We sell outdoor toys through supermarkets and want a first flying toy for children of eight and over.
We need a two-channel radio-controlled foam glider airplane, ready to fly, with its hand transmitter and a charging lead.

1. Volume is 100,000 sets a year. The cost aim is 9 euros a set ex works, without packing.
2. The airplane spans at most 380 mm, is at most 290 mm long, and weighs at most 40 g ready to fly.
3. It looks like a classic light airplane, with a cabin, an engine cowl and a large nose propeller that turns in flight.
4. A child launches it by hand. It cruises level at 8.5 m/s or slower, and still climbs at 0.6 m/s on a half-charged battery.
5. One charge gives at least 8 minutes of level flight.
6. One thumb sets the power and the other the turn, out to 100 m. If the signal is lost, the power stops.
7. If hair or a finger blocks a powered propeller, its power is cut within one second.
8. It survives a nose-first landing on grass at cruising speed.
9. It stands and rolls on wheels on a smooth floor. Anything the buyer has to fit goes on without tools.
10. It charges from a USB type A port (5 V) in under 45 minutes. A child can reach the battery's plug.
11. The transmitter stays within 130 x 110 x 55 mm over its controls, and runs on two AA cells (IEC LR6). The cells can be reached only with a tool, and no small part comes loose when they are changed. A cell put in backward does no harm.
12. Our works moulds foam in steam chests and makes small plastic parts. The steam tools open in one straight line, without side cores. Assembly is by hand, without alignment jigs.

**Design reasoning**

**How slow, how light**

Cruising speed sets the wing. At the brief's limits, 40 g and 8.5 m/s, a lift coefficient of 0.5 needs 0.392 N / (0.5 × 1.225 × 8.5² × 0.5) = 0.0177 m². I draw a wing of 340 mm span and 61 mm chord with round tips, about 0.0197 m². My mass estimate for the airplane is 32 g, so level flight at 7.3 m/s takes a lift coefficient of 0.49. That is reasonable for a cambered section about 6.6 mm thick.

The other load case is the crash: 0.5 × 0.032 kg × 7.3² = 0.85 J, arriving at the nose propeller first.

**Two channels without a control surface**

The obvious layout drives the nose propeller and steers with a rudder. I want the nose propeller about 83 mm across for its looks. At equal speed and shape, it would take (83/46)⁵, about 19 times, the torque of a 46 mm one. That means a gearbox, plus a servo, a linkage and a hinged rudder, all against a 9 euro aim. It also puts the driven shaft where the airplane hits the ground.

So I use two small coreless motors under the wing, each with a 46 mm propeller pressed on its shaft. Their sum makes the airplane climb and their difference turns it. The nose propeller runs free on a pin and windmills. It brakes with an estimated 0.016 N, which I accept for the looks.

The motors sit 51.5 mm from the centre line. The propeller tips then pass 28.5 mm from it, and the cabin is about 14 mm wide on each side. With one motor off, the other's 0.057 N gives 0.057 × 51.5 = 2.9 N mm of yaw. Dihedral of 6.5 degrees turns that yaw into bank. The propellers are of opposite hand, so their torques cancel.

Each motor is a bought 7 × 16 mm unit for 3.7 V, 40,000 rpm unloaded and 1.17 mN m stalled. At 21,000 rpm and a full 3.7 V it gives 1.17 × (1 − 21/40) = 0.56 mN m. I estimate that the propeller takes 0.46 at full throttle and 0.33 in level flight. The motor's rated torque is 0.43, so full throttle lies slightly above the rating and is for climbing, not cruising. Nothing yet stops a child from holding it for a whole charge: the motor's maker must allow 0.46 for 7 minutes, or a stronger motor is needed.

Eight minutes at an estimated 1 A needs 133 mAh. I take a 150 mAh lithium-polymer cell with a protection circuit.

**A foam body from straight-opening tools**

Sheet foam is cheap but gives no rounded cowl, and polystyrene beads break in a crash. I choose expanded polypropylene beads at about 35 g/l. The wing, near 100 cm³, then weighs about 3.5 g.

A hollow body can't leave a straight-opening tool in one piece, so the fuselage is two halves split down the middle. Every room opens to that seam. Four 8 mm pegs align the halves, and hard parts such as the nose plug are trapped between them.

The bench has no jigs, so the foam parts locate each other:
- The wing has a key of 18 × 12 × 4 mm in its saddle.
- The tailplane straddles the boom for 12 mm.
- The fin's tenon passes through the tailplane and 4 mm into the boom.

The tailplane sits 3 degrees trailing edge up, to trim a glide at about 6.8 m/s.

The balance point belongs at 30% of the chord, 18 mm behind the leading edge. The cell's centre lies 5.5 mm ahead of that edge, so it gives 4.5 g × 23.5 mm = 106 g mm. That offsets most of the tail surfaces' moment, about 0.8 g at 147 mm.

**Taking the blow and the wear**

The nose pin is pressed into an ABS plug. Behind the plug's 3.2 mm neck, a 12 × 14 mm bulkhead and a 16 mm keel spread the crash over the foam.

Each motor is pushed into an ABS sleeve whose flat foot is glued under the wing, and a hook snaps over the can's front. Press fits must grip at the wide end of their tolerance. The sleeve's seat is 6.95 ± 0.045 mm for a 7 mm can, and the propeller's bore is 0.75 ± 0.03 mm for a 0.8 mm shaft. The widest seat grips a full 7 mm can by only 0.005 mm, so the can's own tolerance still has to be agreed and the seat set to it. All propellers are of PA6, which is tough and fills thin blades. The driven ones are 0.6 mm thick near the tip.

The landing gear is one bent 1 mm spring wire. The buyer pushes it into a slotted socket in the belly, 0.05 mm tighter than the wire. The 19 mm wheels turn on the wire's ends between soft collars and caps. Standing on wheels and tail skid, the nose propeller clears the floor by about 20 mm. With the tail up it clears by about 10 mm.

**Getting at the battery**

An ABS frame glued into the belly carries the receiver and a PP hatch. The hatch turns on a steel pin and shuts with its own moulded spring latch, so it needs no screw. Cell, plug and socket lie right above it, and the cell's plug reaches about 35 mm out for charging.

The motor leads run under the wing and down a shaft to one keyed four-pole plug, so left and right can't be swapped. The aerial is a 31 mm wire, a quarter wave at 2.4 GHz.

The receiver switches each motor with a MOSFET and reads its current through a shunt. At 3.7 V a blocked motor draws 1.54 A, against 0.64 A at full throttle. After half a second of excess current, both motors stop.

**The transmitter**

Two AA cells side by side set the size of the back. Each stick needs one axis only, so I buy two single-axis units with their own centring springs and solder them to the board. Two ABS shells close round the board. One size of screw, 2.2 × 8 mm, serves all eight places in board and case.

The battery door's screw is waisted to 1.5 mm and turns in a 1.8 mm hole, which its 2.2 mm thread can't fall through. Shoulders in the box pass a cell's nub but stop its flat end, so a backward cell makes no circuit.

**Making and assembling**

At 100,000 a year, every shaped part comes from a tool:
- Foam is steam moulded, the fuselage with draft from the seam.
- The windscreen is formed from PVC film. The other small plastics are injection moulded, with slides only for cross bores, the antenna's bore and the stick caps.
- The battery contacts are stamped, the nose pin is headed, and the wire is bent.
- Both boards are reflowed with their surface-mounted parts, and the parts with legs are soldered in afterwards.

Motors, propellers and the nose pin are pressed together on an anvil before any of them meets foam. The drives are glued under the wing. The gear socket and nose plug go into one fuselage half, and the other half closes over them. Tail, windscreen and wing follow. The motors' plug drops through its shaft and goes on the receiver, and the belly frame is glued in. Cell and plugs enter through the hatch, as in use. A glued-in receiver can't be replaced by the buyer.

**Check against the brief**

1. Cost: not costed, so the 9 euros stay open until tools, bought parts and labour are priced. Steering without a servo, direct drive, the moulded latch and the common screw serve it.
2. Size and mass: met, at 340 mm span, about 257 mm long with the spinner, and 32 g by estimate. The whole set is about 153 g.
3. Looks: met. The nose propeller's turning in flight is to be tested.
4. Hand launch, speed and climb: to be tested. I estimate 7.3 m/s level, and a climb of 0.75 m/s on a half-charged cell. That climb takes 0.314 N × 0.75/7.5 = 0.031 N of spare thrust, which is not much.
5. Flight time: to be tested. 0.15 Ah / 1 A is 9 minutes. At full throttle, 1.28 A leaves only 7.
6. Thumb controls: met. Range and the stop on signal loss are to be tested. There is no gyro, so gusts are left to the pilot.
7. Blocked propeller: set to half a second, to be tested.
8. Nose-first landing: to be tested.
9. Wheels: it stands with clearance, and the gear needs no tool. Rolling is to be tested.
10. Charging: 0.15 Ah / 0.3 A is 30 minutes, and about 35 with the slow end of the charge. That is a 2C charge, which the cell's maker has yet to confirm. To be tested. The plug is within reach: met.
11. Transmitter: met, at about 114 × 96 × 47 mm over sticks and antenna, with a captive screw and the shoulders.
12. Works: met. No foam tool has a side core, and the foam parts align themselves.

design.py (build123d, millimetres) builds the pieces and their assembly, and ends with product, the parts list, where each made piece names the folder of its shop programs. Its other words: bodies: what moves as one, the first standing still; joins: how the copies of a body hold; joints: a tree, each at 0 in the pose drawn; after: joints that move first; holds_by: the pair that keeps a setting, or hand, or load; lifted: off the floor for this move; stops: copies that meet at the end of a range; followers: pushed along until they touch; cables: drawn only; order: each copy with the way it comes from, and how far; show: about six seconds of the product at work; beside: lies by the product; limbs: a latch, tab or flap that bends as part of its piece; yearly: how many are made in a year; spec: the ratings, loads, sizes and flows of such a product; turn: leaves its place by turning; aside: pushed off its place meanwhile; drives: what moves each axis; balances: it walks, flies, swims or balances; tolerances: datums, sizes and fits that matter, by piece. Part 1 of 3:

FILE: design.py
"""FX-803 two-channel foam airplane, standing on its gear, with its transmitter beside it."""

import functools
import math
from itertools import accumulate

from build123d import *


# Airframe stations: x aft of the wing's leading edge, y along the right wing, z above the nose propeller's axis.
DRAFT, CORE_DRAFT = 1, 0.6
FOAM_DRAFT = 2
PLAY = 0.2  # running clearance of moulded pieces
GRIP, GRIP_LENGTH = 0.05, 2.9  # interference of a press fit on a ground core pin, and the length of a seat without draft

# Wing
SPAN, CHORD = 340, 61
WING_Z = 13  # its flat underside at the root
WING_EDGE = 1.6  # leading and trailing edge above the underside
WING_CROWN = [(0, 0), (0.1, 3.6), (6, 7), (24, 6.2), (44, 2.6), (60.9, 2.9), (61, 0)]  # poles of the upper surface
CENTRE_HALF, DIHEDRAL = 15, 6.5
TIP_LENGTH, TIP_X = 39, 26
RIB_FIRST, RIB_PITCH, RIB_COUNT = 20, 21, 7
RIB_FROM, RIB_TO, RIB_RADIUS, RIB_HEIGHT = 8, 49, 1.3, 0.55
KEY_X, KEY_LENGTH, KEY_WIDTH, KEY_HEIGHT = 22, 18, 12, 4  # locates the wing on its saddle
FAIRING_X, FAIRING_LENGTH, FAIRING_RADIUS = 19.5, 13, 5.6  # behind each motor

# Rosettes of pips that the steam vents leave on the upper faces: x, y to each side
WING_VENTS = [(8, 0), (52, 0), (32, 30), (8, 53), (51, 53), (9, 95), (51, 95), (9, 137), (51, 137), (30, 160)]
TAIL_VENTS = [(10, 14), (25, 14), (43, 14), (15, 27), (37, 27), (29, 37), (17, 45), (33, 50)]
PIP_D, PIP_RING, PIP_HEIGHT = 0.8, 1.4, 0.2

# Fuselage sections: x, half width, top, bottom, height of the shoulder, height of the chine
COWL = [(-58, 2.8, 2.4, -9, 3, 3), (-57.2, 4.8, 3.2, -11.7, 4.2, 4), (-55.8, 6.7, 3.9, -14.4, 5.4, 4.8), (-53.5, 8.5, 4.5, -17.3, 6.6, 5.5),
        (-50, 9.8, 5, -20.3, 7.4, 5.6), (-45, 10.4, 5.3, -23.3, 7.8, 5), (-39, 10.8, 5.5, -26, 8, 4), (-33, 11.2, 5.7, -27.5, 8, 3),
        (-26, 11.7, 5.9, -28, 7.8, 2.5), (-19, 12.2, 6, -28, 7.5, 2.5)]
CABIN = [(-2, 14, 16.6, -28, 7.5, 2.5), (8, 14.3, 17, -28, 7, 2.5), (20, 14.4, 17, -28, 6.4, 2.5), (34, 14.1, 16.5, -28, 5.6, 2.5),
         (48, 13.4, 15.8, -28, 4.8, 2.5), (62, 12.5, 15, -28, 4.2, 2.5), (80, 11.3, 14.3, -27, 3.8, 2.6), (100, 10, 13.7, -22.6, 3.5, 3.2),
         (120, 8.6, 13.2, -17.6, 3.3, 3.6), (140, 7.2, 12.8, -12.7, 3, 3.6), (162, 5.4, 12.5, -7.5, 3, 3.4), (186, 3.2, 12.3, -2, 3, 3)]
FULLNESS = 0.7  # of shoulders and chines; 0.55 is an ellipse
PEGS, PEG_D, PEG_LENGTH = [(-40, -16), (-15, -1), (70, 2), (146, -3)], 8, 3  # key the halves together
CABIN_ROOM = (-6, 62, -6, 5.5, 9.2)  # x from, x to, z from, z to, half width
BOOM_ROOM = [(79, -22, 10.5, 7.8), (136, -9.5, 6.5, 4)]  # x, z from, z to, half width
SKID_X, SKID_Z, SKID_RADIUS, SKID_HALF = 178, -5, 3, 3
LEAD_X, LEAD_NOTCH = 45, (4, 1.8)  # where the motor leads cross the saddle
SHAFT_LENGTH, SHAFT_HALF = 12, 7  # their plug drops straight through it to the receiver
SCREEN_AT, SCREEN_LEAN, SCREEN_LENGTH, FILM = (-16.2, 0.5), 22, 14.4, 0.25
BROW_WIDTH, BROW_HEIGHT = 1.6, 0.55  # the lip of the roof over the windscreen

# Tail
TAIL_X, TAIL_Z, TAIL_ANGLE = 139, 5.9, 3  # trailing edge up: trims the airplane to a glide at about 6.8 m/s
TAIL_SPAN, TAIL_CHORD, TAIL_TIP_X, TAIL_THICK = 128, 50, 30, 3.4
TAIL_NOTCH = 12  # the tailplane straddles the boom so far, and the fin's foot begins there
FIN_THICK, FIN_START = 4.2, -15
FIN_EDGE = [(-12, 6), (-2, 10), (9, 18), (20, 28.5), (33, 33.5), (45.5, 28.5), (51, 15), (48.5, 0)]  # from the tailplane's top
FOOT_END, FOOT_HALF, FOOT_HEIGHT = 46, (6.2, 3.2), 3.5
DORSAL_SEAT = [(FIN_START - 0.2, 2.4), (TAIL_NOTCH, 0)]  # the floor of the groove that takes the fin's dorsal edge
TENON, TENON_THICK, TENON_DEPTH = (19, 33), 3.2, 7.4  # from, to; it passes through the tailplane into the boom
FOAM_PLAY = 0.05  # on each side of a glued key

# Dummy engines
ENGINE_X, ENGINE_Y, ENGINE_Z = -42.3, 11.2, -4
HEAD_PITCH, HEAD_D, HEAD_HEIGHT, HEAD_BASE = 4.6, 4, 3.2, 4.8
PIPE_END, PIPE_D = 9.5, 2
ENGINE_PEG_D, ENGINE_PEG_LENGTH = 1.6, 3

# Propeller blades: radius, width, rise across that width, thickness
NOSE_SECTION = (0.65, 0.35)  # the land at each edge, and the rear face's share of the swelling between them
WING_SECTION = (0.35, 0)  # flat behind and arched in front, with edges as fine as the mould fills
NOSE_BLADE = [(2.5, 3.6, 2.2, 1.3), (6, 4.8, 2.8, 1.2), (12, 6.2, 3.2, 1.1), (20, 5.8, 2.6, 1), (28, 4.3, 1.65, 0.9), (35, 2.9, 0.95, 0.85), (39.5, 2.1, 0.6, 0.8), (41.5, 1.6, 0.45, 0.8)]
WING_BLADE = [(1.4, 2.2, 1.1, 1.1), (4, 2.8, 1.5, 1), (8, 3.9, 2.2, 0.8), (13, 5, 2.2, 0.65), (17.5, 5.3, 1.75, 0.6), (20.5, 4.7, 1.3, 0.6), (22.2, 3.5, 0.9, 0.6), (23, 1.9, 0.45, 0.6)]
SPINNER_X, SPINNER_D, SPINNER_LENGTH, NOSE_BLADE_Z = -60.2, 8, 7.8, 3
PIN_D, PIN_LENGTH, PIN_HEAD_D, PIN_HEAD_HEIGHT, PIN_SEAT = 1.2, 11, 2.2, 0.6, 5.6
PIN_GRIP, PIN_KNURL = 0.01, 4  # its end is knurled
PLUG_X, PLUG_D, PLUG_NECK = -60, 3.2, 9
BULKHEAD, KEEL, KEEL_END = (12, 14, 1), (16, 1.3), 6  # of the nose plug: wide, high, thick; long, thick; its height at the end
HUB_D, HUB_LENGTH, HUB_ROUND, WING_BLADE_Z = 4.2, 5, 1.45, 1.7

# Drives: coreless motor 0716
MOTOR_X, MOTOR_Y, MOTOR_DROP = -1.6, 51.5, 3.8  # front face, station, axis below the wing
MOTOR_D, MOTOR_LENGTH, SHAFT_D, SHAFT_OUT, HUB_GAP = 7, 16, 0.8, 5, 1.2
HOLDER_X, HOLDER_WALL, HOLDER_FLOOR, HOLDER_FOOT, HOLDER_SINK = 5.4, 0.9, 1.1, 13, 0.8
HOLDER_WINDOW, HOLDER_WINDOW_DEPTH = (-0.6, 2), 6  # from, to; they bare the can's sides to the slipstream
HOLDER_DEPTH = MOTOR_X + MOTOR_LENGTH - HOLDER_X
HOOK_WIDTH, HOOK_THICK, HOOK_BARB, HOOK_SLIT, HOOK_ROOT = 2.2, 1.1, 0.7, 1, 2  # holds the can against the propeller's pull
HOOK_Z, HOOK_Y = HOLDER_X - MOTOR_X + PLAY, -MOTOR_D / 2 - 0.1  # its catching face and its inner face

# Belly frame and hatch
BELLY_Z, SKIN = -26.7, 1.2  # the frame's seat on the foam, its wall
FRAME_X, FRAME_WIDTH, FRAME_CORNER, COAMING_END = (-27, 74.5), 22, 3, 72
HINGE_X, HINGE_Z, HINGE_PIN_D, HINGE_PIN_LENGTH, HATCH_OPENS = -21, 0.7, 1, 18, 100  # the pin passes both walls, and its ends bed in the foam
HATCH_END, HATCH_HALF, COAMING = 34, 7.5, 3
POCKET_END, POCKET_DEPTH = 25.6, 7  # plug, socket and their slack lie between the cell and a partition, which keeps them from the latch
GRIP_Y, GRIP_WIDTH, GRIP_Z = 5.8, 1, 3.4  # a slot in the partition, where the socket's leads are glued against a pull
KNUCKLE_RADIUS, KNUCKLE_GAP = HINGE_Z + SKIN, 5
HATCH_RIB, HATCH_RIB_WIDTH = [(HINGE_X + 1, 0), (HINGE_X + 1, 2), (HINGE_X + 3, 3), (-8, 3), (6, 2), (16, 0)], 1.3  # along each edge, beside the cell
HATCH_START = HINGE_X - KNUCKLE_RADIUS * math.tan(math.radians(HATCH_OPENS / 2))
LATCH_WIDTH, LATCH_HEIGHT, LATCH_THICK, LATCH_GAP, LATCH_LEAN, LATCH_BARB, LATCH_BENDS = 9, 10, 1.6, 2.3, 1.2, 0.7, 7.5

# Cell and receiver
CELL_X, CELL_Z, CELL = -18, 0.4, (25, 6.5, 17)  # lithium-polymer pouch 651723 with its protection circuit
CELL_TAB = (16, 4, 0.15)  # a loose end of its tape, to draw it out by
RECEIVER_X, RECEIVER_Z, RECEIVER = 52.5, 4.5, (36, 17, 0.8)
RECEIVER_POSTS, POST_D, POST_PIN_D = [(-15.8, 5), (15.8, 5), (15.8, -5), (-4, -5)], 3, 1.4
PH_PITCH, PH_DEPTH, PH_OUT, PH_HEADER = 2, 5, 1.85, 6  # JST PH: pitch, a plug's length in and out of its socket, height of a socket on a board
SOCKET = (9, 6, 4.8)  # inline socket for a JST PHR-2 plug
SOCKET_X, SOCKET_Z = 12.8, 3.8  # its mouth, over the middle of the open hatch
CELL_PADS = [(-10.4, 6.6), (-12.6, 6.6)]  # minus, plus
SWITCH_AT, SWITCH_PITCH, SWITCH_BODY, SWITCH_KNOB, SWITCH_TRAVEL = (-13, -5.3), 2, (8.6, 3.6, 3.5), 1.5, 2
MOTOR_SOCKET_X = LEAD_X - RECEIVER_X  # one keyed plug of four poles for both motors, under the shaft
AERIAL_PAD, GLOW_AT, GLOW_D, GLOW_HEIGHT = (16.6, 0), (-15, 0.9), 3, 5.4

# Landing gear
GEAR_X, GEAR_WIRE, GEAR_BEND = -31, 1, 2
GEAR_TOP_HALF, GEAR_DEPTH, GEAR_KNEE = 5, 7, 2.5
AXLE_AFT, AXLE_DROP, AXLE_FROM, AXLE_TO = 16, 14, 30, 40
GEAR_FLANGE = (6, 16)
GEAR_SPLAY = 3  # degrees by which each leg stands wider when free, so that it presses on its end of the slot
WHEEL_D, WHEEL_WIDTH, WHEEL_RIM, WHEEL_HUB_D, WHEEL_HUB_LENGTH, WHEEL_Y = 19, 2.2, 1.6, 3.4, 4, 35
SPOKES, SPOKE_WIDTH, SPOKE_THICK, SPOKE_BOW = 4, 1.1, 1.2, 1.2
CAP_D, CAP_LENGTH, CAP_GRIP, COLLAR_LENGTH = 2.8, 3.6, 0.2, 2

# Transmitter: origin under the power button on the shells' seam, y toward the antenna
PAD_AT, PAD_TURN = (113, 104), -90
PAD_WALL, PAD_FRONT, PAD_REAR = 1.8, 11, 23
PAD_RIM = [(0, 32.5), (8, 32), (14.5, 30.8), (20, 31.7), (27, 31.8), (35, 29.5), (41, 23.5), (45.5, 13), (50.5, 0), (55, -14),
           (57, -27), (54.5, -38), (46.5, -43.5), (39, -40), (32, -34), (23, -31.2), (11, -30.7), (0, -30.5)]
PAD_FACE = [(0, 26), (7, 25.7), (13, 25.2), (18, 25.3), (24, 25), (30, 23), (35, 18.5), (39, 10), (42.5, 0), (45, -10),
            (46, -19), (45, -25), (42, -27.5), (37.5, -27), (31, -25.8), (22, -25.2), (11, -25), (0, -25)]
PAD_BACK = [(0, 25), (7, 25), (13, 24.8), (18, 25), (24, 24.8), (30, 22.5), (34.5, 18), (38, 9.5), (42, -2), (46, -15),
            (48.5, -26), (48, -32), (45.5, -34.5), (42, -32.5), (35, -27.5), (24, -25), (11, -24.5), (0, -24.5)]
SPIGOT_HEIGHT = 1.2  # locates the shells on each other
SEAM_WIDTH, SEAM_DEPTH = 0.6, 0.3
SEAMS = [[(0, 10), (5, 11.5), (11, 18), (19, 25.5), (26, 29.5)], [(0, 8.3), (6, 8.5), (10.5, 8), (11.5, 3), (13, -6), (19, -15), (23, -20.5), (20, -23.6), (11, -24), (0, -24)]]
GRIP_SEAM = [(52.5, -11), (46.5, -18), (41, -27), (35.5, -34.5)]
STICK_X, STICK_Y, STICK_SWING = 31, 1.5, 25
BOSS_D, BOSS_TOP_D, BOSS_FROM, BOSS_TO, WINDOW, WINDOW_CORNER = 30.5, 24.5, 9, 15.3, 19, 7
DOME_RADIUS, DOME_WALL, DOME_SKIRT = 12.5, 1.2, 72
STEM_D, DISH_D, DISH_FROM, DISH_TO, DISH_NOTCHES = 6.4, 14, 16, 19, 18
BUTTON_D, BUTTON_TOP, BUTTON_FLANGE_D, BUTTON_COLLAR, BUTTON_WELL_D, BUTTON_TRAVEL = 9, 11.4, 11.6, 6.5, 13, 0.3
BUTTON_FREE = 0.5  # between its flange and its guide, so that the case never holds the key down
LAMP_Y, LAMP_D, LAMP_TOP = 15, 5, 12.2
STUB_D, STUB_TIP_D, STUB_LENGTH, STUB_STEP = 8, 6.4, 20, 7
STUB_NECK_D, STUB_BORE, STUB_FOOT, STUB_FLANGE_D, STUB_FLANGE_THICK = 7, 3.6, -4.6, 9, 1.8

# Inside the transmitter
BOARD_Z, BOARD, BOARD_Y, BOARD_CORNER = -1.5, (82, 31, 1.2), 2, 5  # its top face
BOARD_SCREWS = [(x, y) for x in (-14, 14) for y in (-9.5, 13)]
CASE_SCREWS = [(-45, -27), (45, -27), (-20, 22), (20, 22)]
SCREW_D, SCREW_LENGTH, PILOT_D, SCREW_BOSS_D, SCREW_WELL_D, SCREW_FLOOR = 2.2, 8, 1.75, 4.8, 4.8, 1.6
REST_X, REST_D = 28, 2.4  # studs that back the board under each stick
UNIT, UNIT_PIVOT, LEVER_D, LEVER_FLAT, LEVER_LENGTH = (13, 13, 10.5), 6.5, 4, 3, 12
UNIT_LEGS, UNIT_PINS = [(x, y) for x in (-5, 5) for y in (-6, 6)], [(8.5, y) for y in (-2.5, 0, 2.5)]
KEY_BODY, KEY_TOP, KEY_LEGS = (6, 6, 3.5), 5, [(x, y) for x in (-3.25, 3.25) for y in (-2.25, 2.25)]
LAMP_LEGS, LEG_D = [(-1.27, 0), (1.27, 0)], 0.6
SUPPLY_AT, STUB_PAD = (-35.3, -9.8), (5.5, 15.5)
AA_D, AA_LENGTH = 14.3, 50.3  # IEC LR6
BOX_Y, BOX, BOX_WALL, BOX_FLOOR, BOX_LIP = -1, (58, 29.6), 1.5, -6.5, 2.2
AA_PITCH, AA_Z = 14.7, -13.85
DOOR_HALF, DOOR_Y, DOOR_THICK, DOOR_SCREW_Y, DOOR_WELL = 31.3, (-20.3, 16), 1.4, 18.3, 1.9
WAIST_D, WAIST_LENGTH, DOOR_HOLE = 1.5, 3, 1.8  # the door's screw turns freely in this hole, and its thread can't fall through it
TONGUE_X, TONGUE_WIDTH, TONGUE_LENGTH, TONGUE_THICK = 16, 7, 2.2, 1.2
STRIP, CONTACT_WIDTH, CONTACT_HEIGHT, TAG_WIDTH, TAG_LENGTH, TAG_HOLE = 0.4, 11, 11, 2.6, 3.2, 1
TAG_WELL = (4.6, 0.9)  # wide, and how far it reaches past the plate's back: each tag lies sunk in one, below the box's top
BUTTON_CONTACT_D, BUTTON_CONTACT_HEIGHT, SPIGOT_RISE = 3, 0.7, 0.9  # the rigid plus contact; the collar that carries a spring
SOLDER_GAP = 0.1  # all round that collar, inside the spring's end coil
SPRING_D, SPRING_WIRE, SPRING_COILS, SPRING_FREE = 5.5, 0.5, 3.5, 9.6  # 5.8 N on this cell and 4.2 N on the shortest LR6
PLUS_MOUTH, MINUS_MOUTH = 6.2, 8.2  # the narrow one passes only the cell's nub: a cell that is put in backward stops short of the contact
SIGN, SIGN_X, SIGN_LINE, SIGN_DEPTH = 5, 14, 1, 0.3  # polarity, in the box's floor
BARB = [(-2.5, 0), (-2.5, 0.2), (-0.5, 0)]  # along and out of each edge of a contact: it bites into the groove's end

# Charging lead, lying by the airplane
CHARGER_AT, CHARGER_TURN, CHARGER = (112, -84), -55, (30, 16, 8)
USB_A = (12, 12, 4.5)  # USB type A plug
CHARGE_SOCKET_AT = (-15, -16)  # the mouth of the socket that takes the cell's plug

ON_FLOOR = (Align.CENTER, Align.CENTER, Align.MIN)
HANGING = (Align.CENTER, Align.CENTER, Align.MAX)


def sin(degrees):
    return math.sin(math.radians(degrees))


def cos(degrees):
    return math.cos(math.radians(degrees))


def tan(degrees):
    return math.tan(math.radians(degrees))


def outline(points, plane=Plane.XY, corner=0):
    """A polygon on that plane, its corners rounded if asked."""
    with BuildSketch(plane) as sketch:
        with BuildLine():
            Polyline(*points, close=True)
        make_face()
        if corner:
            fillet(sketch.vertices(), corner)
    return sketch.sketch


def panel(x0, x1, y0, y1, plane=Plane.XY, corner=0):
    """A rectangle on that plane."""
    return outline([(x0, y0), (x1, y0), (x1, y1), (x0, y1)], plane, corner)


def discs(places, d, plane=Plane.XY):
    with BuildSketch(plane) as sketch:
        with Locations(*places):
            Circle(d / 2)
    return sketch.sketch


def level(z):
    return Plane.XY.offset(z)


def side_view(y):
    """The plane of x and z at that y; its normal points to -y."""
    return Plane.XZ.offset(-y)


# ---------------------------------------------------------------- Wing and tail

def wing_rise(y):
    return max(abs(y) - CENTRE_HALF, 0) * tan(DIHEDRAL)


def tip_shape(y):
    """The share of the root's chord and of its crown that is left at that station."""
    out = max(abs(y) - SPAN / 2 + TIP_LENGTH, 0) / TIP_LENGTH
    share = math.sqrt(1 - out * out)
    return share, share ** 0.6


def airfoil(y):
    chord, crown = tip_shape(y)
    base, depth = WING_EDGE + wing_rise(y), WING_EDGE * chord ** 0.1

    def at(x, z):
        return TIP_X + (x - TIP_X) * chord, base + z

    with BuildSketch(side_view(y)) as sketch:
        with BuildLine():
            Bezier(*[at(x, z * crown) for x, z in WING_CROWN])
            Bezier(at(CHORD, 0), at(CHORD - 0.05, -0.8 * depth), at(CHORD - 0.8, -depth), at(CHORD - 2, -depth))
            Line(at(CHORD - 2, -depth), at(2.5, -depth))
            Bezier(at(2.5, -depth), at(1, -depth), at(0.05, -0.8 * depth), at(0, 0))
        make_face()
    return sketch.sketch


def wing_rib(y):
    """A bead along the upper surface that fades into it at both ends."""
    chord, crown = tip_shape(y)
    surface = Edge.make_bezier(*[(TIP_X + (x - TIP_X) * chord, y, WING_EDGE + wing_rise(y) + z * crown) for x, z in WING_CROWN])
    points = []
    for along, proud in ((0, -0.5), (0.08, 0.6), (0.2, 1), (0.45, 1), (0.7, 0.9), (0.88, 0.5), (1, -0.5)):
        on_skin = surface.position_at((RIB_FROM + 2 + along * (RIB_TO - RIB_FROM)) / (CHORD + 4))
        points.append(on_skin + Vector(0, 0, proud * RIB_HEIGHT - RIB_RADIUS))
    with BuildPart() as rib:
        with BuildLine():
            path = Spline(*points)
        sweep(discs([(0, 0)], 2 * RIB_RADIUS, Plane(path @ 0, x_dir=(0, 1, 0), z_dir=path % 0)), path)
    return rib.part


def motor_plane(side, x, z=0):
    """At station x on a motor's axis: z forward, y square to the wing's underside."""
    up = Vector(0, -side * sin(DIHEDRAL), cos(DIHEDRAL))
    origin = Vector(x, side * MOTOR_Y, z + wing_rise(MOTOR_Y) - MOTOR_DROP / cos(DIHEDRAL))
    return Plane(origin, x_dir=up.cross(Vector(-1, 0, 0)), z_dir=(-1, 0, 0))


def motor_fairing():
    """Half a bullet under the right wing."""
    with BuildPart() as fairing:
        sections = []
        for along, size in ((0, 1), (0.3, 0.94), (0.6, 0.75), (0.85, 0.47), (1, 0.2)):
            half, deep, top = 0.85 * FAIRING_RADIUS * size, 1.3 * FAIRING_RADIUS * size, MOTOR_DROP + 0.5
            with BuildSketch(motor_plane(1, FAIRING_X + along * FAIRING_LENGTH), mode=Mode.PRIVATE) as section:
                with BuildLine():
                    Bezier((-half, top), (-0.7 * half, top - 1.4 * deep), (0.7 * half, top - 1.4 * deep), (half, top))
                    Line((half, top), (-half, top))
                make_face()
            sections.append(section.sketch)
        loft(sections)
    return fairing.part


def both_sides(places):
    return sorted({(x, side * y) for x, y in places for side in (-1, 1)})


def rosette(x, y):
    return [(x, y), *[(x + PIP_RING * cos(60 * k), y + PIP_RING * sin(60 * k)) for k in range(6)]]


def wing_top(x, y):
    """The height of the wing's upper surface."""
    chord, crown = tip_shape(y)
    surface = Edge.make_bezier(*[(TIP_X + (along - TIP_X) * chord, z * crown) for along, z in WING_CROWN])
    return WING_EDGE + wing_rise(y) + surface.find_intersection_points(Axis((x, 0, 0), (0, 1, 0)))[0].Y


def make_wing():
    tip_from = SPAN / 2 - TIP_LENGTH
    with BuildPart() as wing:
        loft([airfoil(y) for y in (0, CENTRE_HALF, tip_from)], ruled=True)
        loft([airfoil(tip_from + TIP_LENGTH * sin(angle)) for angle in (0, 8, 17, 26, 35, 44, 53, 62, 70, 77, 83)])
        add([wing_rib(RIB_FIRST + k * RIB_PITCH) for k in range(RIB_COUNT)])
        add(motor_fairing())
        seat = panel(-HOLDER_FOOT / 2 - PLAY, HOLDER_FOOT / 2 + PLAY, MOTOR_DROP - 2, MOTOR_DROP + HOLDER_SINK, motor_plane(1, HOLDER_X))
        extrude(seat, -HOLDER_DEPTH - HOLDER_FLOOR - PLAY, mode=Mode.SUBTRACT)
        mirror(about=Plane.XZ)
        extrude(panel(KEY_X - KEY_LENGTH / 2, KEY_X + KEY_LENGTH / 2, -KEY_WIDTH / 2, KEY_WIDTH / 2), -KEY_HEIGHT, taper=5)
        with Locations(*[(x, y, wing_top(x, y) + PIP_HEIGHT) for vent in both_sides(WING_VENTS) for x, y in rosette(*vent)]):
            Cylinder(PIP_D / 2, 1, align=HANGING)
    return wing.part


def boom_half(x):
    """Half the boom's width, x behind the tailplane's leading edge."""
    x += TAIL_X
    (x0, half0, *_), (x1, half1, *_) = next(pair for pair in zip(CABIN, CABIN[1:]) if pair[1][0] >= x)
    return half0 + (half1 - half0) * (x - x0) / (x1 - x0)


def make_tailplane():
    with BuildPart() as tailplane:
        with BuildSketch():
            with BuildLine():
                for side in (-1, 1):
                    tip = (TAIL_TIP_X, side * TAIL_SPAN / 2)
                    Bezier((0, 0), (0, 0.52 * tip[1]), (0.47 * TAIL_TIP_X, tip[1]), tip)
                    Bezier(tip, (TAIL_CHORD - 7.5, tip[1]), (TAIL_CHORD, 0.6 * tip[1]), (TAIL_CHORD, 0))
            make_face()
        extrude(amount=TAIL_THICK, dir=(0, 0, 1))
        fillet(tailplane.edges().filter_by(GeomType.LINE, reverse=True), 1.4)
        notch = [(x, side * (boom_half(x) + FOAM_PLAY)) for x, side in ((-1, -1), (TAIL_NOTCH, -1), (TAIL_NOTCH, 1), (-1, 1))]
        extrude(outline(notch), TAIL_THICK, mode=Mode.SUBTRACT)
        mortise = TENON_THICK / 2 + FOAM_PLAY
        extrude(panel(TENON[0] - FOAM_PLAY, TENON[1] + FOAM_PLAY, -mortise, mortise), TAIL_THICK, mode=Mode.SUBTRACT)
        extrude(discs([pip for vent in both_sides(TAIL_VENTS) for pip in rosette(*vent)], PIP_D, level(TAIL_THICK)), PIP_HEIGHT)
    return tailplane.part


def fin_foot_section(x, half, height):
    with BuildSketch(Plane.YZ.offset(x)) as sketch:
        with BuildLine():
            Bezier((-half, 0.1), (-half, height), (-0.6 * half, height - 0.1), (0, height))
            Bezier((0, height), (0.6 * half, height - 0.1), (half, height), (half, 0.1))
            Polyline((half, 0.1), (0, 0), (-half, 0.1))
        make_face()
    return sketch.sketch


def make_fin():
    """Stands on the tailplane and pins it to the boom; its dorsal edge runs forward in a groove of the fuselage's back."""
    start, heel, (front, back), lead_in = (FIN_START, 1.5), FIN_EDGE[-1][0] - 1.5, TENON, 0.8
    with BuildPart() as fin:
        with BuildSketch(Plane.XZ):
            with BuildLine():
                Spline(start, *FIN_EDGE[:-1], (heel, -4))
                Polyline((heel, -4), (FIN_START, -4), start)
            make_face()
        extrude(amount=FIN_THICK / 2, both=True)
        fillet(fin.edges().filter_by(GeomType.BSPLINE), 1.7)
        under = [*DORSAL_SEAT, (TAIL_CHORD + 5, 0), (TAIL_CHORD + 5, -6), (DORSAL_SEAT[0][0], -6)]
        extrude(outline(under, Plane.XZ), FIN_THICK, both=True, mode=Mode.SUBTRACT)
        loft([fin_foot_section(x, half, FOOT_HEIGHT) for x, half in zip((TAIL_NOTCH, FOOT_END), FOOT_HALF)])
        tenon = [(front, 0.5), (front, lead_in - TENON_DEPTH), (front + lead_in, -TENON_DEPTH), (back - lead_in, -TENON_DEPTH), (back, lead_in - TENON_DEPTH), (back, 0.5)]
        extrude(outline(tenon, Plane.XZ), TENON_THICK / 2, both=True)
    return fin.part


# ---------------------------------------------------------------- Fuselage

def hull_section(x, half, top, bottom, shoulder, chine, frame=Location()):
    """The right half of a section: a rounded shoulder, a slab side and a rounded chine, with draft at the seam."""
    lean = FULLNESS * half * tan(FOAM_DRAFT)
    with BuildSketch(Plane(frame * Plane.YZ.offset(x).location)) as sketch:
        with BuildLine():
            Bezier((0, top), (FULLNESS * half, top - lean), (half, top - (1 - FULLNESS) * shoulder), (half, top - shoulder))
            Line((half, top - shoulder), (half, bottom + chine))
            Bezier((half, bottom + chine), (half, bottom + (1 - FULLNESS) * chine), (FULLNESS * half, bottom + lean), (0, bottom))
            Line((0, bottom), (0, top))
        make_face()
    return sketch.sketch


def on_tail(x, z):
    """The station of a point that is given from the tailplane's seat."""
    return TAIL_X + x * cos(TAIL_ANGLE) - z * sin(TAIL_ANGLE), TAIL_Z + x * sin(TAIL_ANGLE) + z * cos(TAIL_ANGLE)


@functools.cache
def fuselage_rooms():
    """What is hollow in the right half; all of it opens to the seam."""
    floor, board, wide, cell_end = BELLY_Z - 2, BELLY_Z + RECEIVER_Z, HATCH_HALF + SKIN + 0.1, CELL_X + CELL[0]
    coaming = (HATCH_START - SKIN - 0.3, COAMING_END + 0.3, floor, BELLY_Z + COAMING + 0.4, wide)
    cell_bay = (CELL_X - 0.2, cell_end + 0.2, floor, BELLY_Z + CELL_Z + CELL[2] + 0.2, CELL[1] / 2 + 0.15)
    plug_pocket = (cell_end - 1, POCKET_END + 1, floor, BELLY_Z + POCKET_DEPTH + 0.2, wide)
    plug_groove = (cell_end - 1, POCKET_END + 1, floor, BELLY_Z + SOCKET_Z + SOCKET[2], SOCKET[1] / 2 - PLAY)  # keeps the socket from rattling
    latch_room = (POCKET_END, RECEIVER_X, floor, BELLY_Z + LATCH_HEIGHT + 1, wide)
    receiver_room = (RECEIVER_X - RECEIVER[0] / 2 - 1.5, COAMING_END + 0.3, floor, board + 9, wide)
    lead_shaft = (LEAD_X - SHAFT_LENGTH / 2, LEAD_X + SHAFT_LENGTH / 2, board, WING_Z + 2, SHAFT_HALF)
    wing_key = (KEY_X - KEY_LENGTH / 2 - 0.1, KEY_X + KEY_LENGTH / 2 + 0.1, WING_Z - KEY_HEIGHT - 0.3, WING_Z + 2, KEY_WIDTH / 2 + FOAM_PLAY)
    gear = (GEAR_X - GEAR_WIRE / 2 - SKIN - 0.2, GEAR_X + GEAR_WIRE / 2 + SKIN + 0.2, floor, BELLY_Z + GEAR_DEPTH + 0.2, GEAR_TOP_HALF + GEAR_WIRE / 2 + SKIN + 0.1)
    wall_x, top = PLUG_X + PLUG_NECK, PLUG_D / 2 + 0.2
    bulkhead = (wall_x - 0.15, wall_x + BULKHEAD[2] + 0.15, top - BULKHEAD[1] - 0.4, top + 0.4, BULKHEAD[0] / 2 + 0.1)
    with BuildPart() as rooms:
        for x0, x1, z0, z1, deep in (coaming, cell_bay, plug_pocket, plug_groove, latch_room, receiver_room, lead_shaft, wing_key, gear, bulkhead):
            extrude(panel(x0, x1, z0, z1, side_view(0)), -deep, taper=DRAFT)
        extrude(panel(*CABIN_ROOM[:4], side_view(0), 3), -CABIN_ROOM[4], taper=FOAM_DRAFT)
        loft([outline([(0, z0), (deep, z0 + 1.5), (deep, z1 - 1.5), (0, z1)], Plane((x, 0, 0), x_dir=(lean, 1, 0), z_dir=(1, -lean, 0)))
              for (x, z0, z1, deep), lean in zip(BOOM_ROOM, (tan(FOAM_DRAFT), -tan(FOAM_DRAFT)))])

        # Beds of the nose plug's neck and keel
        extrude(discs([(0, 0)], PLUG_D + 0.1, Plane.YZ.offset(PLUG_X)), PLUG_NECK + PLAY)
        keel_from, keel_to = wall_x + BULKHEAD[2], wall_x + BULKHEAD[2] + KEEL[0] + PLAY
        extrude(outline([(keel_from, top), (keel_from, top - BULKHEAD[1] - 0.2), (keel_to, top - KEEL_END - 0.4), (keel_to, top)], side_view(0)), KEEL[1] / 2, dir=(0, 1, 0))

        # Groove and mortise for the fin
        groove = [*DORSAL_SEAT, (TAIL_NOTCH, 8), (DORSAL_SEAT[0][0], 8)]
        extrude(outline([on_tail(x, TAIL_THICK + z) for x, z in groove], side_view(0)), FIN_THICK / 2 + FOAM_PLAY, dir=(0, 1, 0))
        front, back, deep = TENON[0] - FOAM_PLAY, TENON[1] + FOAM_PLAY, TAIL_THICK - TENON_DEPTH - 0.3
        extrude(outline([on_tail(front, 1), on_tail(front, deep), on_tail(back, deep), on_tail(back, 1)], side_view(0)), TENON_THICK / 2 + FOAM_PLAY, dir=(0, 1, 0))
    return rooms.part


@functools.cache
def fuselage_half():
    """The right half without its pegs."""
    seam, across = side_view(0), (0, 1, 0)
    with BuildPart() as half:
        loft([hull_section(*row) for row in COWL])
        loft([hull_section(*COWL[-1]), hull_section(*CABIN[0])], ruled=True)
        loft([hull_section(*row) for row in CABIN])
        add(brow())

        # Tail skid, and the pad of the dummy engine
        with BuildSketch(seam):
            with Locations((SKID_X, SKID_Z)):
                Circle(SKID_RADIUS)
            Polygon((SKID_X - 16, SKID_Z + 1), (SKID_X - 0.6, SKID_Z - 2.8), (SKID_X + 2.8, SKID_Z), (SKID_X + 3.5, SKID_Z + 5), (SKID_X - 12, SKID_Z + 5), align=None)
        extrude(amount=SKID_HALF, dir=across)
        with BuildSketch(side_view(ENGINE_Y - 3)):
            with Locations((ENGINE_X, ENGINE_Z)):
                SlotCenterToCenter(HEAD_PITCH, HEAD_D + 2.6)
        extrude(amount=-3, taper=12)
        extrude(discs([(ENGINE_X + k * HEAD_PITCH / 2, ENGINE_Z) for k in (-1, 1)], ENGINE_PEG_D + 0.1, side_view(ENGINE_Y)), ENGINE_PEG_LENGTH + PLAY, mode=Mode.SUBTRACT)

        # Seats of wing, tailplane, belly frame and gear socket
        seats = [[(0, WING_Z), (CHORD, WING_Z), (CHORD, 25), (0, 25)],
                 [on_tail(TAIL_NOTCH, 0), on_tail(TAIL_CHORD, 0), on_tail(TAIL_CHORD, 15), on_tail(TAIL_NOTCH, 15)],
                 [(GEAR_X - GEAR_FLANGE[0] / 2 - PLAY, BELLY_Z), (FRAME_X[1] + PLAY, BELLY_Z), (FRAME_X[1] + PLAY, -35), (GEAR_X - GEAR_FLANGE[0] / 2 - PLAY, -35)]]
        for seat in seats:
            extrude(outline(seat, seam), 16, dir=across, mode=Mode.SUBTRACT)
        extrude(panel(LEAD_X - LEAD_NOTCH[0] / 2, LEAD_X + LEAD_NOTCH[0] / 2, WING_Z - LEAD_NOTCH[1], WING_Z + 1, seam), -16, mode=Mode.SUBTRACT)

        add(fuselage_rooms(), mode=Mode.SUBTRACT)
    return half.part


def make_fuselage_right():
    with BuildPart() as right:
        add(fuselage_half())
        extrude(discs(PEGS, PEG_D + 0.1, side_view(0)), -PEG_LENGTH - 0.3, taper=FOAM_DRAFT, mode=Mode.SUBTRACT)
    return right.part


def make_fuselage_left():
    with BuildPart() as left:
        add(fuselage_half())
        mirror(about=Plane.XZ, mode=Mode.REPLACE)
        extrude(discs(PEGS, PEG_D, side_view(0)), -PEG_LENGTH, taper=FOAM_DRAFT)
    return left.part


SCREEN_PLACE = Pos(SCREEN_AT[0], 0, SCREEN_AT[1]) * Rot(0, -SCREEN_LEAN, 0)


def cabin_front(proud, run_on=0):
    """The slope between cowl and cabin roof, grown by proud and run on at both ends by a share of its length, in the windscreen's own frame."""
    ends = [[a + (b - a) * share for a, b in zip(COWL[-1], CABIN[0])] for share in (-run_on, 1 + run_on)]
    rows = [(x, half + proud, top + 1.2 * proud, bottom, shoulder + proud, chine) for x, half, top, bottom, shoulder, chine in ends]
    with BuildPart() as slope:
        loft([hull_section(*row, SCREEN_PLACE.inverse()) for row in rows], ruled=True)
        mirror(about=Plane.XZ)
    return slope.part


def brow():
    """The right half of the lip behind the windscreen."""
    with BuildPart() as lip:
        add(cabin_front(BROW_HEIGHT, run_on=0.3))
        extrude(panel(SCREEN_LENGTH + 0.1, SCREEN_LENGTH + 0.1 + BROW_WIDTH, 0, 20, level(1.5)), 20, mode=Mode.INTERSECT)
    return lip.part.moved(SCREEN_PLACE)


def make_windscreen():
    with BuildPart() as screen:
        add(cabin_front(0.03 + FILM))
        extrude(panel(0, SCREEN_LENGTH, -20, 20), 20, mode=Mode.INTERSECT)
        add(cabin_front(0.03), mode=Mode.SUBTRACT)
    return screen.part


def make_dummy_engine():
    """Two cylinder heads and their exhaust pipe; z points out of the cowl."""
    heads = [(k * HEAD_PITCH / 2, 0) for k in (-1, 1)]
    with BuildPart() as engine:
        extrude(discs(heads, HEAD_D), HEAD_HEIGHT, taper=FOAM_DRAFT)
        fillet(engine.edges().group_by(Axis.Z)[-1], 1.1)
        with BuildSketch():
            SlotCenterToCenter(HEAD_PITCH, HEAD_BASE)
        extrude(amount=1.4, taper=FOAM_DRAFT)
        with BuildSketch():
            SlotCenterPoint((PIPE_END / 2, 0), (PIPE_END - PIPE_D / 2, 0), PIPE_D)
        extrude(amount=1.1, taper=15)
        extrude(discs(heads, ENGINE_PEG_D), -ENGINE_PEG_LENGTH, taper=DRAFT)
    return engine.part


# ---------------------------------------------------------------- Propellers and drives

def blade_section(radius, width, rise, thick, z, hand, edge, belly):
    """A cambered section with a land at each edge; the leading edge lies forward (+z)."""
    lead, trail = Vector(hand * width / 2, z + rise / 2), Vector(-hand * width / 2, z - rise / 2)
    land, swell = Vector(0, edge / 2), 2 * (thick - edge)
    with BuildSketch(Plane.YZ.offset(radius)) as sketch:
        with BuildLine():
            Bezier(lead + land, (hand * width / 8, z + rise / 8 + (1 - belly) * swell + land.Y), trail + land)
            Line(trail + land, trail - land)
            Bezier(trail - land, (0, z - belly * swell - land.Y), lead - land)
            Line(lead - land, lead + land)
        make_face()
    return sketch.sketch


def blade(rows, section, z, hand):
    with BuildPart() as one:
        loft([blade_section(*row, z, hand, *section) for row in rows])
    return one.part


def wing_propeller(hand):
    """z points forward; hand 1 turns clockwise, seen from behind."""
    with BuildPart() as propeller:
        Cylinder(HUB_D / 2, HUB_LENGTH, align=ON_FLOOR)
        fillet(propeller.edges().sort_by(Axis.Z)[-1], HUB_ROUND)
        with PolarLocations(0, 2):
            add(blade(WING_BLADE, WING_SECTION, WING_BLADE_Z, hand))
        Cylinder((SHAFT_D - GRIP) / 2, SHAFT_OUT - HUB_GAP, align=ON_FLOOR, mode=Mode.SUBTRACT)
        Cone(SHAFT_D / 2 + 0.3, SHAFT_D / 2 - 0.1, 0.4, align=ON_FLOOR, mode=Mode.SUBTRACT)
    return propeller.part


def make_propeller_left():
    return wing_propeller(-1)


def make_propeller_right():
    return wing_propeller(1)


def make_nose_propeller():
    radius, bore, well = SPINNER_D / 2, (PIN_D + PLAY) / 2, PIN_HEAD_D / 2 + PLAY
    with BuildPart() as propeller:
        with BuildSketch(Plane.XZ):
            with BuildLine():
                crown = (well, SPINNER_LENGTH - radius + math.sqrt(radius ** 2 - well ** 2))
                Polyline(crown, (well, PIN_SEAT), (bore, PIN_SEAT), (bore, 0), (radius - 1.6, 0))
                RadiusArc((radius - 1.6, 0), (radius, 1), -2.2)
                Line((radius, 1), (radius, SPINNER_LENGTH - radius))
                RadiusArc((radius, SPINNER_LENGTH - radius), crown, -radius)
            make_face()
        revolve(axis=Axis.Z)
        with PolarLocations(0, 2):
            add(blade(NOSE_BLADE, NOSE_SECTION, NOSE_BLADE_Z, 1))
    return propeller.part


def make_nose_pin():
    """The underside of the head is z = 0."""
    with BuildPart() as pin:
        Cylinder(PIN_HEAD_D / 2, PIN_HEAD_HEIGHT, align=ON_FLOOR)
        fillet(pin.edges().sort_by(Axis.Z)[-1], 0.3)
        Cylinder(PIN_D / 2, PIN_LENGTH, align=HANGING)
        chamfer(pin.edges().sort_by(Axis.Z)[0], 0.15)
    return pin.part


def make_nose_plug():
    """Its front face is z = 0. A bulkhead and a keel, glued between the fuselage halves, spread a blow on the propeller over the foam."""
    (wide, high, thick), (length, keel), top = BULKHEAD, KEEL, PLUG_D / 2 + 0.1
    with BuildPart() as plug:
        extrude(panel(-wide / 2, wide / 2, top + 0.3 - high, top + 0.3, level(-PLUG_NECK), 2), -thick)
        extrude(discs([(0, 0)], PLUG_D, level(-PLUG_NECK)), PLUG_NECK, taper=CORE_DRAFT)
        root, end = -PLUG_NECK - thick, keel / 2 - length * tan(CORE_DRAFT)
        loft([panel(-keel / 2, keel / 2, top + 0.6 - high, top, level(root)), panel(-end, end, top - KEEL_END, top - 0.2, level(root - length))])
        Cylinder((PIN_D - PIN_GRIP) / 2, PIN_LENGTH - PIN_SEAT - 2 * PLAY, align=HANGING, mode=Mode.SUBTRACT)
        Cone(PIN_D / 2 - 0.1, PIN_D / 2 + 0.25, 0.35, align=HANGING, mode=Mode.SUBTRACT)
    return plug.part


def make_motor_case():
    """Can, front bush, magnet and brush cap; the front face is z = 0."""
    r, bush, back = MOTOR_D / 2, SHAFT_D / 2 + 0.02, -MOTOR_LENGTH
    with BuildPart() as case:
        section = [(bush, 0.4), (1.1, 0.4), (1.1, 0), (r - 0.3, 0), (r, -0.3), (r, back + 0.3), (r - 0.3, back), (bush, back), (bush, back + 1.2),
                   (r - 0.3, back + 1.2), (r - 0.3, -0.8), (r - 1, -0.8), (r - 1, back + 4), (bush, back + 4)]
        revolve(outline(section, Plane.XZ), Axis.Z)
    return case.part


def make_motor_rotor():
    """Shaft, commutator and tubular winding."""
    r, back, inner, outer = SHAFT_D / 2, -MOTOR_LENGTH, MOTOR_D / 2 - 0.85, MOTOR_D / 2 - 0.45
    with BuildPart() as rotor:
        section = [(0, SHAFT_OUT), (r - 0.1, SHAFT_OUT), (r, SHAFT_OUT - 0.1), (r, back + 3.9), (inner, back + 3.9), (inner, -1.2), (outer, -1.2),
                   (outer, back + 3), (0.8, back + 3), (0.8, back + 1.3), (r, back + 1.3), (r, back + 0.3), (0, back + 0.3)]
        revolve(outline(section, Plane.XZ), Axis.Z)
    return rotor.part


def make_motor_holder():
    """A short sleeve with two windows, on a flat foot; the mouth is z = 0. The motor stops on lips at the back, and a hook snaps over its front."""
    deep, outer, top = HOLDER_DEPTH, MOTOR_D / 2 + HOLDER_WALL, MOTOR_DROP + HOLDER_SINK
    length, half, back = deep + HOLDER_FLOOR, HOOK_WIDTH / 2, HOOK_Y - HOOK_THICK
    with BuildPart() as holder:
        extrude(discs([(0, 0)], 2 * outer + 0.2), -length, taper=CORE_DRAFT)
        extrude(panel(-HOLDER_FOOT / 2, HOLDER_FOOT / 2, top - 1.2, top), -length, taper=CORE_DRAFT)
        extrude(panel(-2.6, 2.6, 1.5, top - 0.5), -length, taper=CORE_DRAFT)
        extrude(panel(-half - HOOK_SLIT, half + HOOK_SLIT, back, 0), -length, taper=CORE_DRAFT)
        Cylinder((MOTOR_D - GRIP) / 2, deep, align=HANGING, mode=Mode.SUBTRACT)
        with BuildPart(mode=Mode.SUBTRACT):  # the seat has draft, except on three ribs that keep the can straight
            extrude(discs([(0, 0)], MOTOR_D - GRIP, level(GRIP_LENGTH - deep)), deep, taper=-CORE_DRAFT)
            with PolarLocations(MOTOR_D / 2, 3, start_angle=90):
                Box(2, 1, 2 * deep, mode=Mode.SUBTRACT)
        Cone(MOTOR_D / 2 - 0.1, MOTOR_D / 2 + 0.3, 0.4, align=HANGING, mode=Mode.SUBTRACT)
        extrude(panel(-outer - 1, outer + 1, *HOLDER_WINDOW), -HOLDER_WINDOW_DEPTH, taper=DRAFT, mode=Mode.SUBTRACT)
        with BuildSketch(level(-deep)):
            SlotOverall(MOTOR_D - 0.6, 3)
        extrude(amount=-HOLDER_FLOOR, mode=Mode.SUBTRACT)

        # The hook between two slits, and the channel behind its barb
        extrude(panel(-half - HOOK_SLIT, half + HOOK_SLIT, back - 1, 0, level(-HOOK_ROOT)), HOOK_ROOT, taper=-CORE_DRAFT, mode=Mode.SUBTRACT)
        hook = [(back + 0.05, -HOOK_ROOT), (HOOK_Y, -HOOK_ROOT), (HOOK_Y + 0.08, HOOK_Z), (HOOK_Y + HOOK_BARB, HOOK_Z), (HOOK_Y + HOOK_BARB, HOOK_Z + 0.25),
                (HOOK_Y - 0.1, HOOK_Z + 1.1), (back + 0.15, HOOK_Z + 1.1)]
        extrude(outline(hook, Plane.YZ), half, both=True)
        extrude(panel(-half, half, HOOK_Y, 0, level(-HOOK_ROOT)), HOOK_ROOT - length, taper=-CORE_DRAFT, mode=Mode.SUBTRACT)
    return holder.part


# ---------------------------------------------------------------- Belly: frame, hatch, receiver, cell

def on_receiver(x, y):
    return RECEIVER_X + x, y


def make_belly_frame():
    """z = 0 is its seat on the foam."""
    half, wall = FRAME_WIDTH / 2, HATCH_HALF + SKIN
    knob_x, knob_y = on_receiver(*SWITCH_AT)
    with BuildPart() as frame:
        extrude(panel(*FRAME_X, -half, half, corner=FRAME_CORNER), -SKIN)

        # The coaming centres it in the foam and stiffens it from end to end
        extrude(panel(HATCH_START - SKIN, COAMING_END, -wall, wall), COAMING)
        chamfer(frame.edges().group_by(Axis.Z)[-1], 0.3)
        extrude(panel(HATCH_START, COAMING_END - SKIN, -HATCH_HALF, HATCH_HALF), COAMING, mode=Mode.SUBTRACT)
        extrude(panel(HATCH_START, HATCH_END, -HATCH_HALF, HATCH_HALF), -SKIN, mode=Mode.SUBTRACT)

        # The partition, which is also the hatch's stop
        extrude(panel(POCKET_END, POCKET_END + SKIN, -HATCH_HALF - 0.6, HATCH_HALF + 0.6), POCKET_DEPTH, taper=CORE_DRAFT)
        extrude(panel(POCKET_END - 1, POCKET_END + SKIN + 1, GRIP_Y - GRIP_WIDTH / 2, GRIP_Y + GRIP_WIDTH / 2, level(GRIP_Z)), POCKET_DEPTH, taper=-DRAFT, mode=Mode.SUBTRACT)
        extrude(discs([(HINGE_X, HINGE_Z)], HINGE_PIN_D + PLAY / 2, Plane.XZ), wall, both=True, mode=Mode.SUBTRACT)  # the foam shuts the pin in
        posts = [on_receiver(*post) for post in RECEIVER_POSTS]
        extrude(discs(posts, POST_D), RECEIVER_Z, taper=FOAM_DRAFT)
        extrude(discs(posts[:2], POST_PIN_D, level(RECEIVER_Z)), RECEIVER[2] + 0.6, taper=DRAFT)
        reach = (SWITCH_TRAVEL + SWITCH_KNOB) / 2 + 0.4
        extrude(panel(knob_x - reach, knob_x + reach, knob_y - SWITCH_KNOB / 2 - 0.4, knob_y + SWITCH_KNOB / 2 + 0.4), -SKIN, mode=Mode.SUBTRACT)
        extrude(discs([on_receiver(*AERIAL_PAD)], 1.8), -SKIN, mode=Mode.SUBTRACT)
        extrude(discs([on_receiver(*GLOW_AT)], GLOW_D + 2 * PLAY), -SKIN, mode=Mode.SUBTRACT)
    return frame.part


LATCH_X = HATCH_END - PLAY - LATCH_THICK  # inner face of the latch's free leg

def make_hatch():
    """A slotted door with a U-shaped spring latch, in the belly frame's coordinates."""
    half, root = HATCH_HALF - PLAY, LATCH_X - LATCH_GAP
    back, top = LATCH_X + LATCH_THICK, LATCH_HEIGHT
    with BuildPart() as hatch:
        extrude(panel(HINGE_X, back, -half, half), -SKIN)
        extrude(discs([(HINGE_X, HINGE_Z)], 2 * KNUCKLE_RADIUS, Plane.XZ), half, both=True)
        extrude(panel(HINGE_X, HINGE_X + KNUCKLE_RADIUS, -half, half), HINGE_Z)
        for side in (-1, 1):
            extrude(outline(HATCH_RIB, side_view(side * half)), HATCH_RIB_WIDTH, dir=(0, -side, 0))
        extrude(panel(HINGE_X - 3, HINGE_X + 3, -KNUCKLE_GAP / 2, KNUCKLE_GAP / 2), 4, mode=Mode.SUBTRACT)
        extrude(discs([(HINGE_X, HINGE_Z)], HINGE_PIN_D + PLAY, Plane.XZ), half, both=True, mode=Mode.SUBTRACT)
        with BuildSketch():
            with Locations((CELL_X + CELL[0] / 2 + 1, 0)), GridLocations(0, 7, 1, 2):
                SlotOverall(20, 1.8)
        extrude(amount=-SKIN, mode=Mode.SUBTRACT)
        extrude(panel(root, back, -LATCH_WIDTH / 2 - 1, LATCH_WIDTH / 2 + 1), -SKIN, mode=Mode.SUBTRACT)
        spring = [(root - LATCH_THICK - 0.1, -SKIN), (root, -SKIN), (root + 0.1, top - LATCH_THICK), (LATCH_X - LATCH_LEAN, top - LATCH_THICK), (LATCH_X, 0.05),
                  (LATCH_X + 0.05, -SKIN - 1.6), (back, -SKIN - 1.6), (back, PLAY), (HATCH_END + LATCH_BARB, PLAY), (HATCH_END + LATCH_BARB, 0.6), (back - 0.3, 2.6),
                  (back - LATCH_LEAN - 0.15, top), (root - LATCH_THICK + 0.2, top)]
        extrude(outline(spring, Plane.XZ), LATCH_WIDTH / 2, both=True)
    return hatch.part


def make_hinge_pin():
    with BuildPart() as pin:
        Cylinder(HINGE_PIN_D / 2, HINGE_PIN_LENGTH)
        chamfer(pin.edges().filter_by(GeomType.CIRCLE), 0.15)
    return pin.part


SWITCH_LEGS = [(k * SWITCH_PITCH, 0) for k in (-1, 0, 1)]
LEG_HOLE, WIRE_HOLE = 0.8, 0.8


def shifted(points, by, turn=0):
    return [(by[0] + x * cos(turn) - y * sin(turn), by[1] + x * sin(turn) + y * cos(turn)) for x, y in points]


def poles(count):
    """The pins of a JST PH socket, in a row along x."""
    return [((k - (count - 1) / 2) * PH_PITCH, 0) for k in range(count)]


MOTOR_PINS = shifted(poles(4), (MOTOR_SOCKET_X, 0), 90)  # left motor's minus and plus, right motor's plus and minus
SUPPLY_PINS = shifted(poles(2), SUPPLY_AT)  # minus, plus


def make_receiver():
    length, width, thick = RECEIVER
    with BuildPart() as board:
        extrude(panel(-length / 2, length / 2, -width / 2, width / 2, corner=1), thick)
        extrude(discs(RECEIVER_POSTS[:2], POST_PIN_D + 0.1), thick, mode=Mode.SUBTRACT)
        extrude(discs(shifted(SWITCH_LEGS, SWITCH_AT) + shifted(LAMP_LEGS, GLOW_AT), LEG_HOLE), thick, mode=Mode.SUBTRACT)
        extrude(discs(MOTOR_PINS, LEG_HOLE), thick, mode=Mode.SUBTRACT)
        extrude(discs([*CELL_PADS, AERIAL_PAD], WIRE_HOLE), thick, mode=Mode.SUBTRACT)
    return board.part


def plug_half(count):
    return (count - 1) * PH_PITCH / 2 + 1.4


def make_lead_socket():
    """Inline socket for a JST PHR-2 plug; its mouth is x = 0, its leads leave toward +x."""
    with BuildPart() as socket:
        Box(*SOCKET, align=(Align.MIN, Align.CENTER, Align.MIN))
        extrude(panel(-plug_half(2), plug_half(2), 0.6, 4.2, Plane.YZ), PH_DEPTH, mode=Mode.SUBTRACT)
        extrude(panel(-0.6, 0.6, 4, SOCKET[2], Plane.YZ), PH_DEPTH - 1, mode=Mode.SUBTRACT)
    return socket.part


def board_socket(count):
    """JST B-PH-K with its key slot, standing on z = 0."""
    half = plug_half(count)
    with BuildPart() as socket:
        Box(2 * half + 1.1, SOCKET[2], PH_HEADER, align=ON_FLOOR)
        extrude(panel(-half, half, -1.8, 1.8, level(PH_HEADER)), -PH_DEPTH, mode=Mode.SUBTRACT)
        extrude(panel(-0.6, 0.6, 1.6, SOCKET[2] / 2, level(PH_HEADER)), 1 - PH_DEPTH, mode=Mode.SUBTRACT)
        extrude(discs(poles(count), LEG_D), -2.4)
    return socket.part


def ph_plug(count):
    """JST PHR with its polarising rib, in the inline socket's coordinates."""
    half, back = plug_half(count), Plane.YZ.offset(-PH_OUT)
    with BuildPart() as plug:
        extrude(panel(-half - 0.01, half + 0.01, 0.59, 4.21, back), PH_OUT + PH_DEPTH)
        extrude(panel(-0.5, 0.5, 4, SOCKET[2], back), 5.6)
        extrude(panel(-half - 0.5, half + 0.5, 0.3, SOCKET[2], back), 0.9)
    return plug.part


def make_cell_plug():
    return ph_plug(2)


def make_motor_socket():
    return board_socket(4)


def make_motor_plug():
    return ph_plug(4)


def make_supply_socket():
    return board_socket(2)


def make_supply_plug():
    return ph_plug(2)


def make_switch_body():
    """Hangs under the receiver from z = 0."""
    length, width, height = SWITCH_BODY
    with BuildPart() as switch:
        Box(length, width, height, align=HANGING)
        with Locations((0, 0, -height)):
            Box(SWITCH_TRAVEL + SWITCH_KNOB + 0.1, SWITCH_KNOB + 0.1, 0.6, align=ON_FLOOR, mode=Mode.SUBTRACT)
        with Locations((0, 0, 0.5 - height)):
            Box(SWITCH_TRAVEL + 4, 2.7, 1.7, align=ON_FLOOR, mode=Mode.SUBTRACT)
        extrude(discs(SWITCH_LEGS, LEG_D), 1.8)
    return switch.part


def make_switch_slider():
    with BuildPart() as slider:
        with Locations((0, 0, 0.55 - SWITCH_BODY[2])):
            Box(4, 2.6, 1.6, align=ON_FLOOR)
            Box(SWITCH_KNOB, SWITCH_KNOB, 3.6, align=HANGING)
    return slider.part


def make_flight_cell():
    with BuildPart() as cell:
        Box(*CELL, align=(Align.MIN, Align.CENTER, Align.MIN))
        fillet(cell.edges(), 1.2)
        length, width, thick = CELL_TAB
        tab = [(2, 0), (2, -2 * thick), (2 + length, -2 * thick), (2 + length, -thick), (3, -thick), (3, 0)]
        extrude(outline(tab, Plane.XZ), width / 2, both=True)
    return cell.part


# ---------------------------------------------------------------- Landing gear

GEAR_HALF = [(0, GEAR_TOP_HALF, GEAR_DEPTH - GEAR_WIRE / 2), (0, GEAR_TOP_HALF, -GEAR_KNEE), (AXLE_AFT, AXLE_FROM, -AXLE_DROP), (AXLE_AFT, AXLE_TO, -AXLE_DROP)]
GEAR_PATH = [(x, -y, z) for x, y, z in reversed(GEAR_HALF)] + GEAR_HALF  # from the socket's mouth


def make_gear_leg():
    with BuildPart() as leg:
        with BuildLine() as path:
            FilletPolyline(*GEAR_PATH, radius=GEAR_BEND)
        sweep(discs([(0, 0)], GEAR_WIRE, Plane(GEAR_PATH[0], z_dir=(0, 1, 0))), path.wire())
    return leg.part


def make_gear_socket():
    """The mouth of its slot is z = 0."""
    slot = (2 * GEAR_TOP_HALF + GEAR_WIRE - GRIP, GEAR_WIRE - GRIP)
    with BuildPart() as socket:
        extrude(panel(-GEAR_FLANGE[0] / 2, GEAR_FLANGE[0] / 2, -GEAR_FLANGE[1] / 2, GEAR_FLANGE[1] / 2, corner=1), SKIN)
        with BuildSketch(level(SKIN)):
            RectangleRounded(slot[1] + 2 * SKIN + 0.2, slot[0] + 2 * SKIN, 0.8)
        extrude(amount=GEAR_DEPTH, taper=DRAFT)
        with BuildSketch():
            SlotOverall(*slot, rotation=90)
        extrude(amount=GEAR_DEPTH, mode=Mode.SUBTRACT)
        with BuildSketch(level(GEAR_DEPTH - GRIP_LENGTH)):
            SlotOverall(*slot, rotation=90)
        extrude(amount=-GEAR_DEPTH, taper=-CORE_DRAFT, mode=Mode.SUBTRACT)
        with BuildSketch():
            SlotOverall(slot[0] + 0.6, slot[1] + 0.6, rotation=90)
        extrude(amount=0.5, taper=35, mode=Mode.SUBTRACT)
    return socket.part


def make_wheel():
    inner = WHEEL_D / 2 - WHEEL_RIM
    with BuildPart() as wheel:
        revolve(panel(inner, WHEEL_D / 2, -WHEEL_WIDTH / 2, WHEEL_WIDTH / 2, Plane.XZ, 0.7), Axis.Z)
        with BuildSketch():
            with BuildLine(mode=Mode.PRIVATE):
                spoke = SagittaArc((1.1, 0), (inner + 0.6, 0), SPOKE_BOW)
            with PolarLocations(0, SPOKES):
                SlotArc(spoke, SPOKE_WIDTH)
        extrude(amount=SPOKE_THICK / 2, both=True)
        Cylinder(WHEEL_HUB_D / 2, WHEEL_HUB_LENGTH)
        Cylinder((GEAR_WIRE + PLAY) / 2, WHEEL_HUB_LENGTH, mode=Mode.SUBTRACT)
        chamfer(wheel.edges().filter_by(GeomType.CIRCLE).filter_by(lambda edge: abs(edge.radius - (GEAR_WIRE + PLAY) / 2) < 0.01), 0.2)
    return wheel.part


CAP_Y, COLLAR_Y = WHEEL_Y + WHEEL_HUB_LENGTH / 2 + PLAY, WHEEL_Y - WHEEL_HUB_LENGTH / 2 - PLAY - COLLAR_LENGTH


def make_wheel_cap():
    with BuildPart() as cap:
        extrude(discs([(0, 0)], CAP_D), CAP_LENGTH, taper=FOAM_DRAFT)
        fillet(cap.edges().sort_by(Axis.Z)[-1], 0.6)
        Cylinder((GEAR_WIRE - CAP_GRIP) / 2, AXLE_TO - CAP_Y, align=ON_FLOOR, mode=Mode.SUBTRACT)
        Cone(GEAR_WIRE / 2 + 0.2, GEAR_WIRE / 2 - 0.1, 0.3, align=ON_FLOOR, mode=Mode.SUBTRACT)
    return cap.part


def make_wheel_collar():
    """Sits against the leg's last bend, and keeps the wheel off it."""
    with BuildPart() as collar:
        extrude(discs([(0, 0)], CAP_D + 0.4), COLLAR_LENGTH, taper=FOAM_DRAFT)
        Cylinder((GEAR_WIRE - CAP_GRIP) / 2, COLLAR_LENGTH, align=ON_FLOOR, mode=Mode.SUBTRACT)
        Cone(GEAR_WIRE / 2 + 0.2, GEAR_WIRE / 2 - 0.1, 0.3, align=ON_FLOOR, mode=Mode.SUBTRACT)
    return collar.part


# ---------------------------------------------------------------- Transmitter

def symmetric_loop(half, steps=None):
    """A smooth closed outline from the points of its right half, top first."""
    steps = list(accumulate((math.dist(a, b) for a, b in zip(steps or half, (steps or half)[1:])), initial=0))
    right = Edge.make_spline([Vector(*at) for at in half], [Vector(1, 0), Vector(-1, 0)], parameters=steps, scale=False)
    return Wire([right, right.mirror(Plane.YZ)])
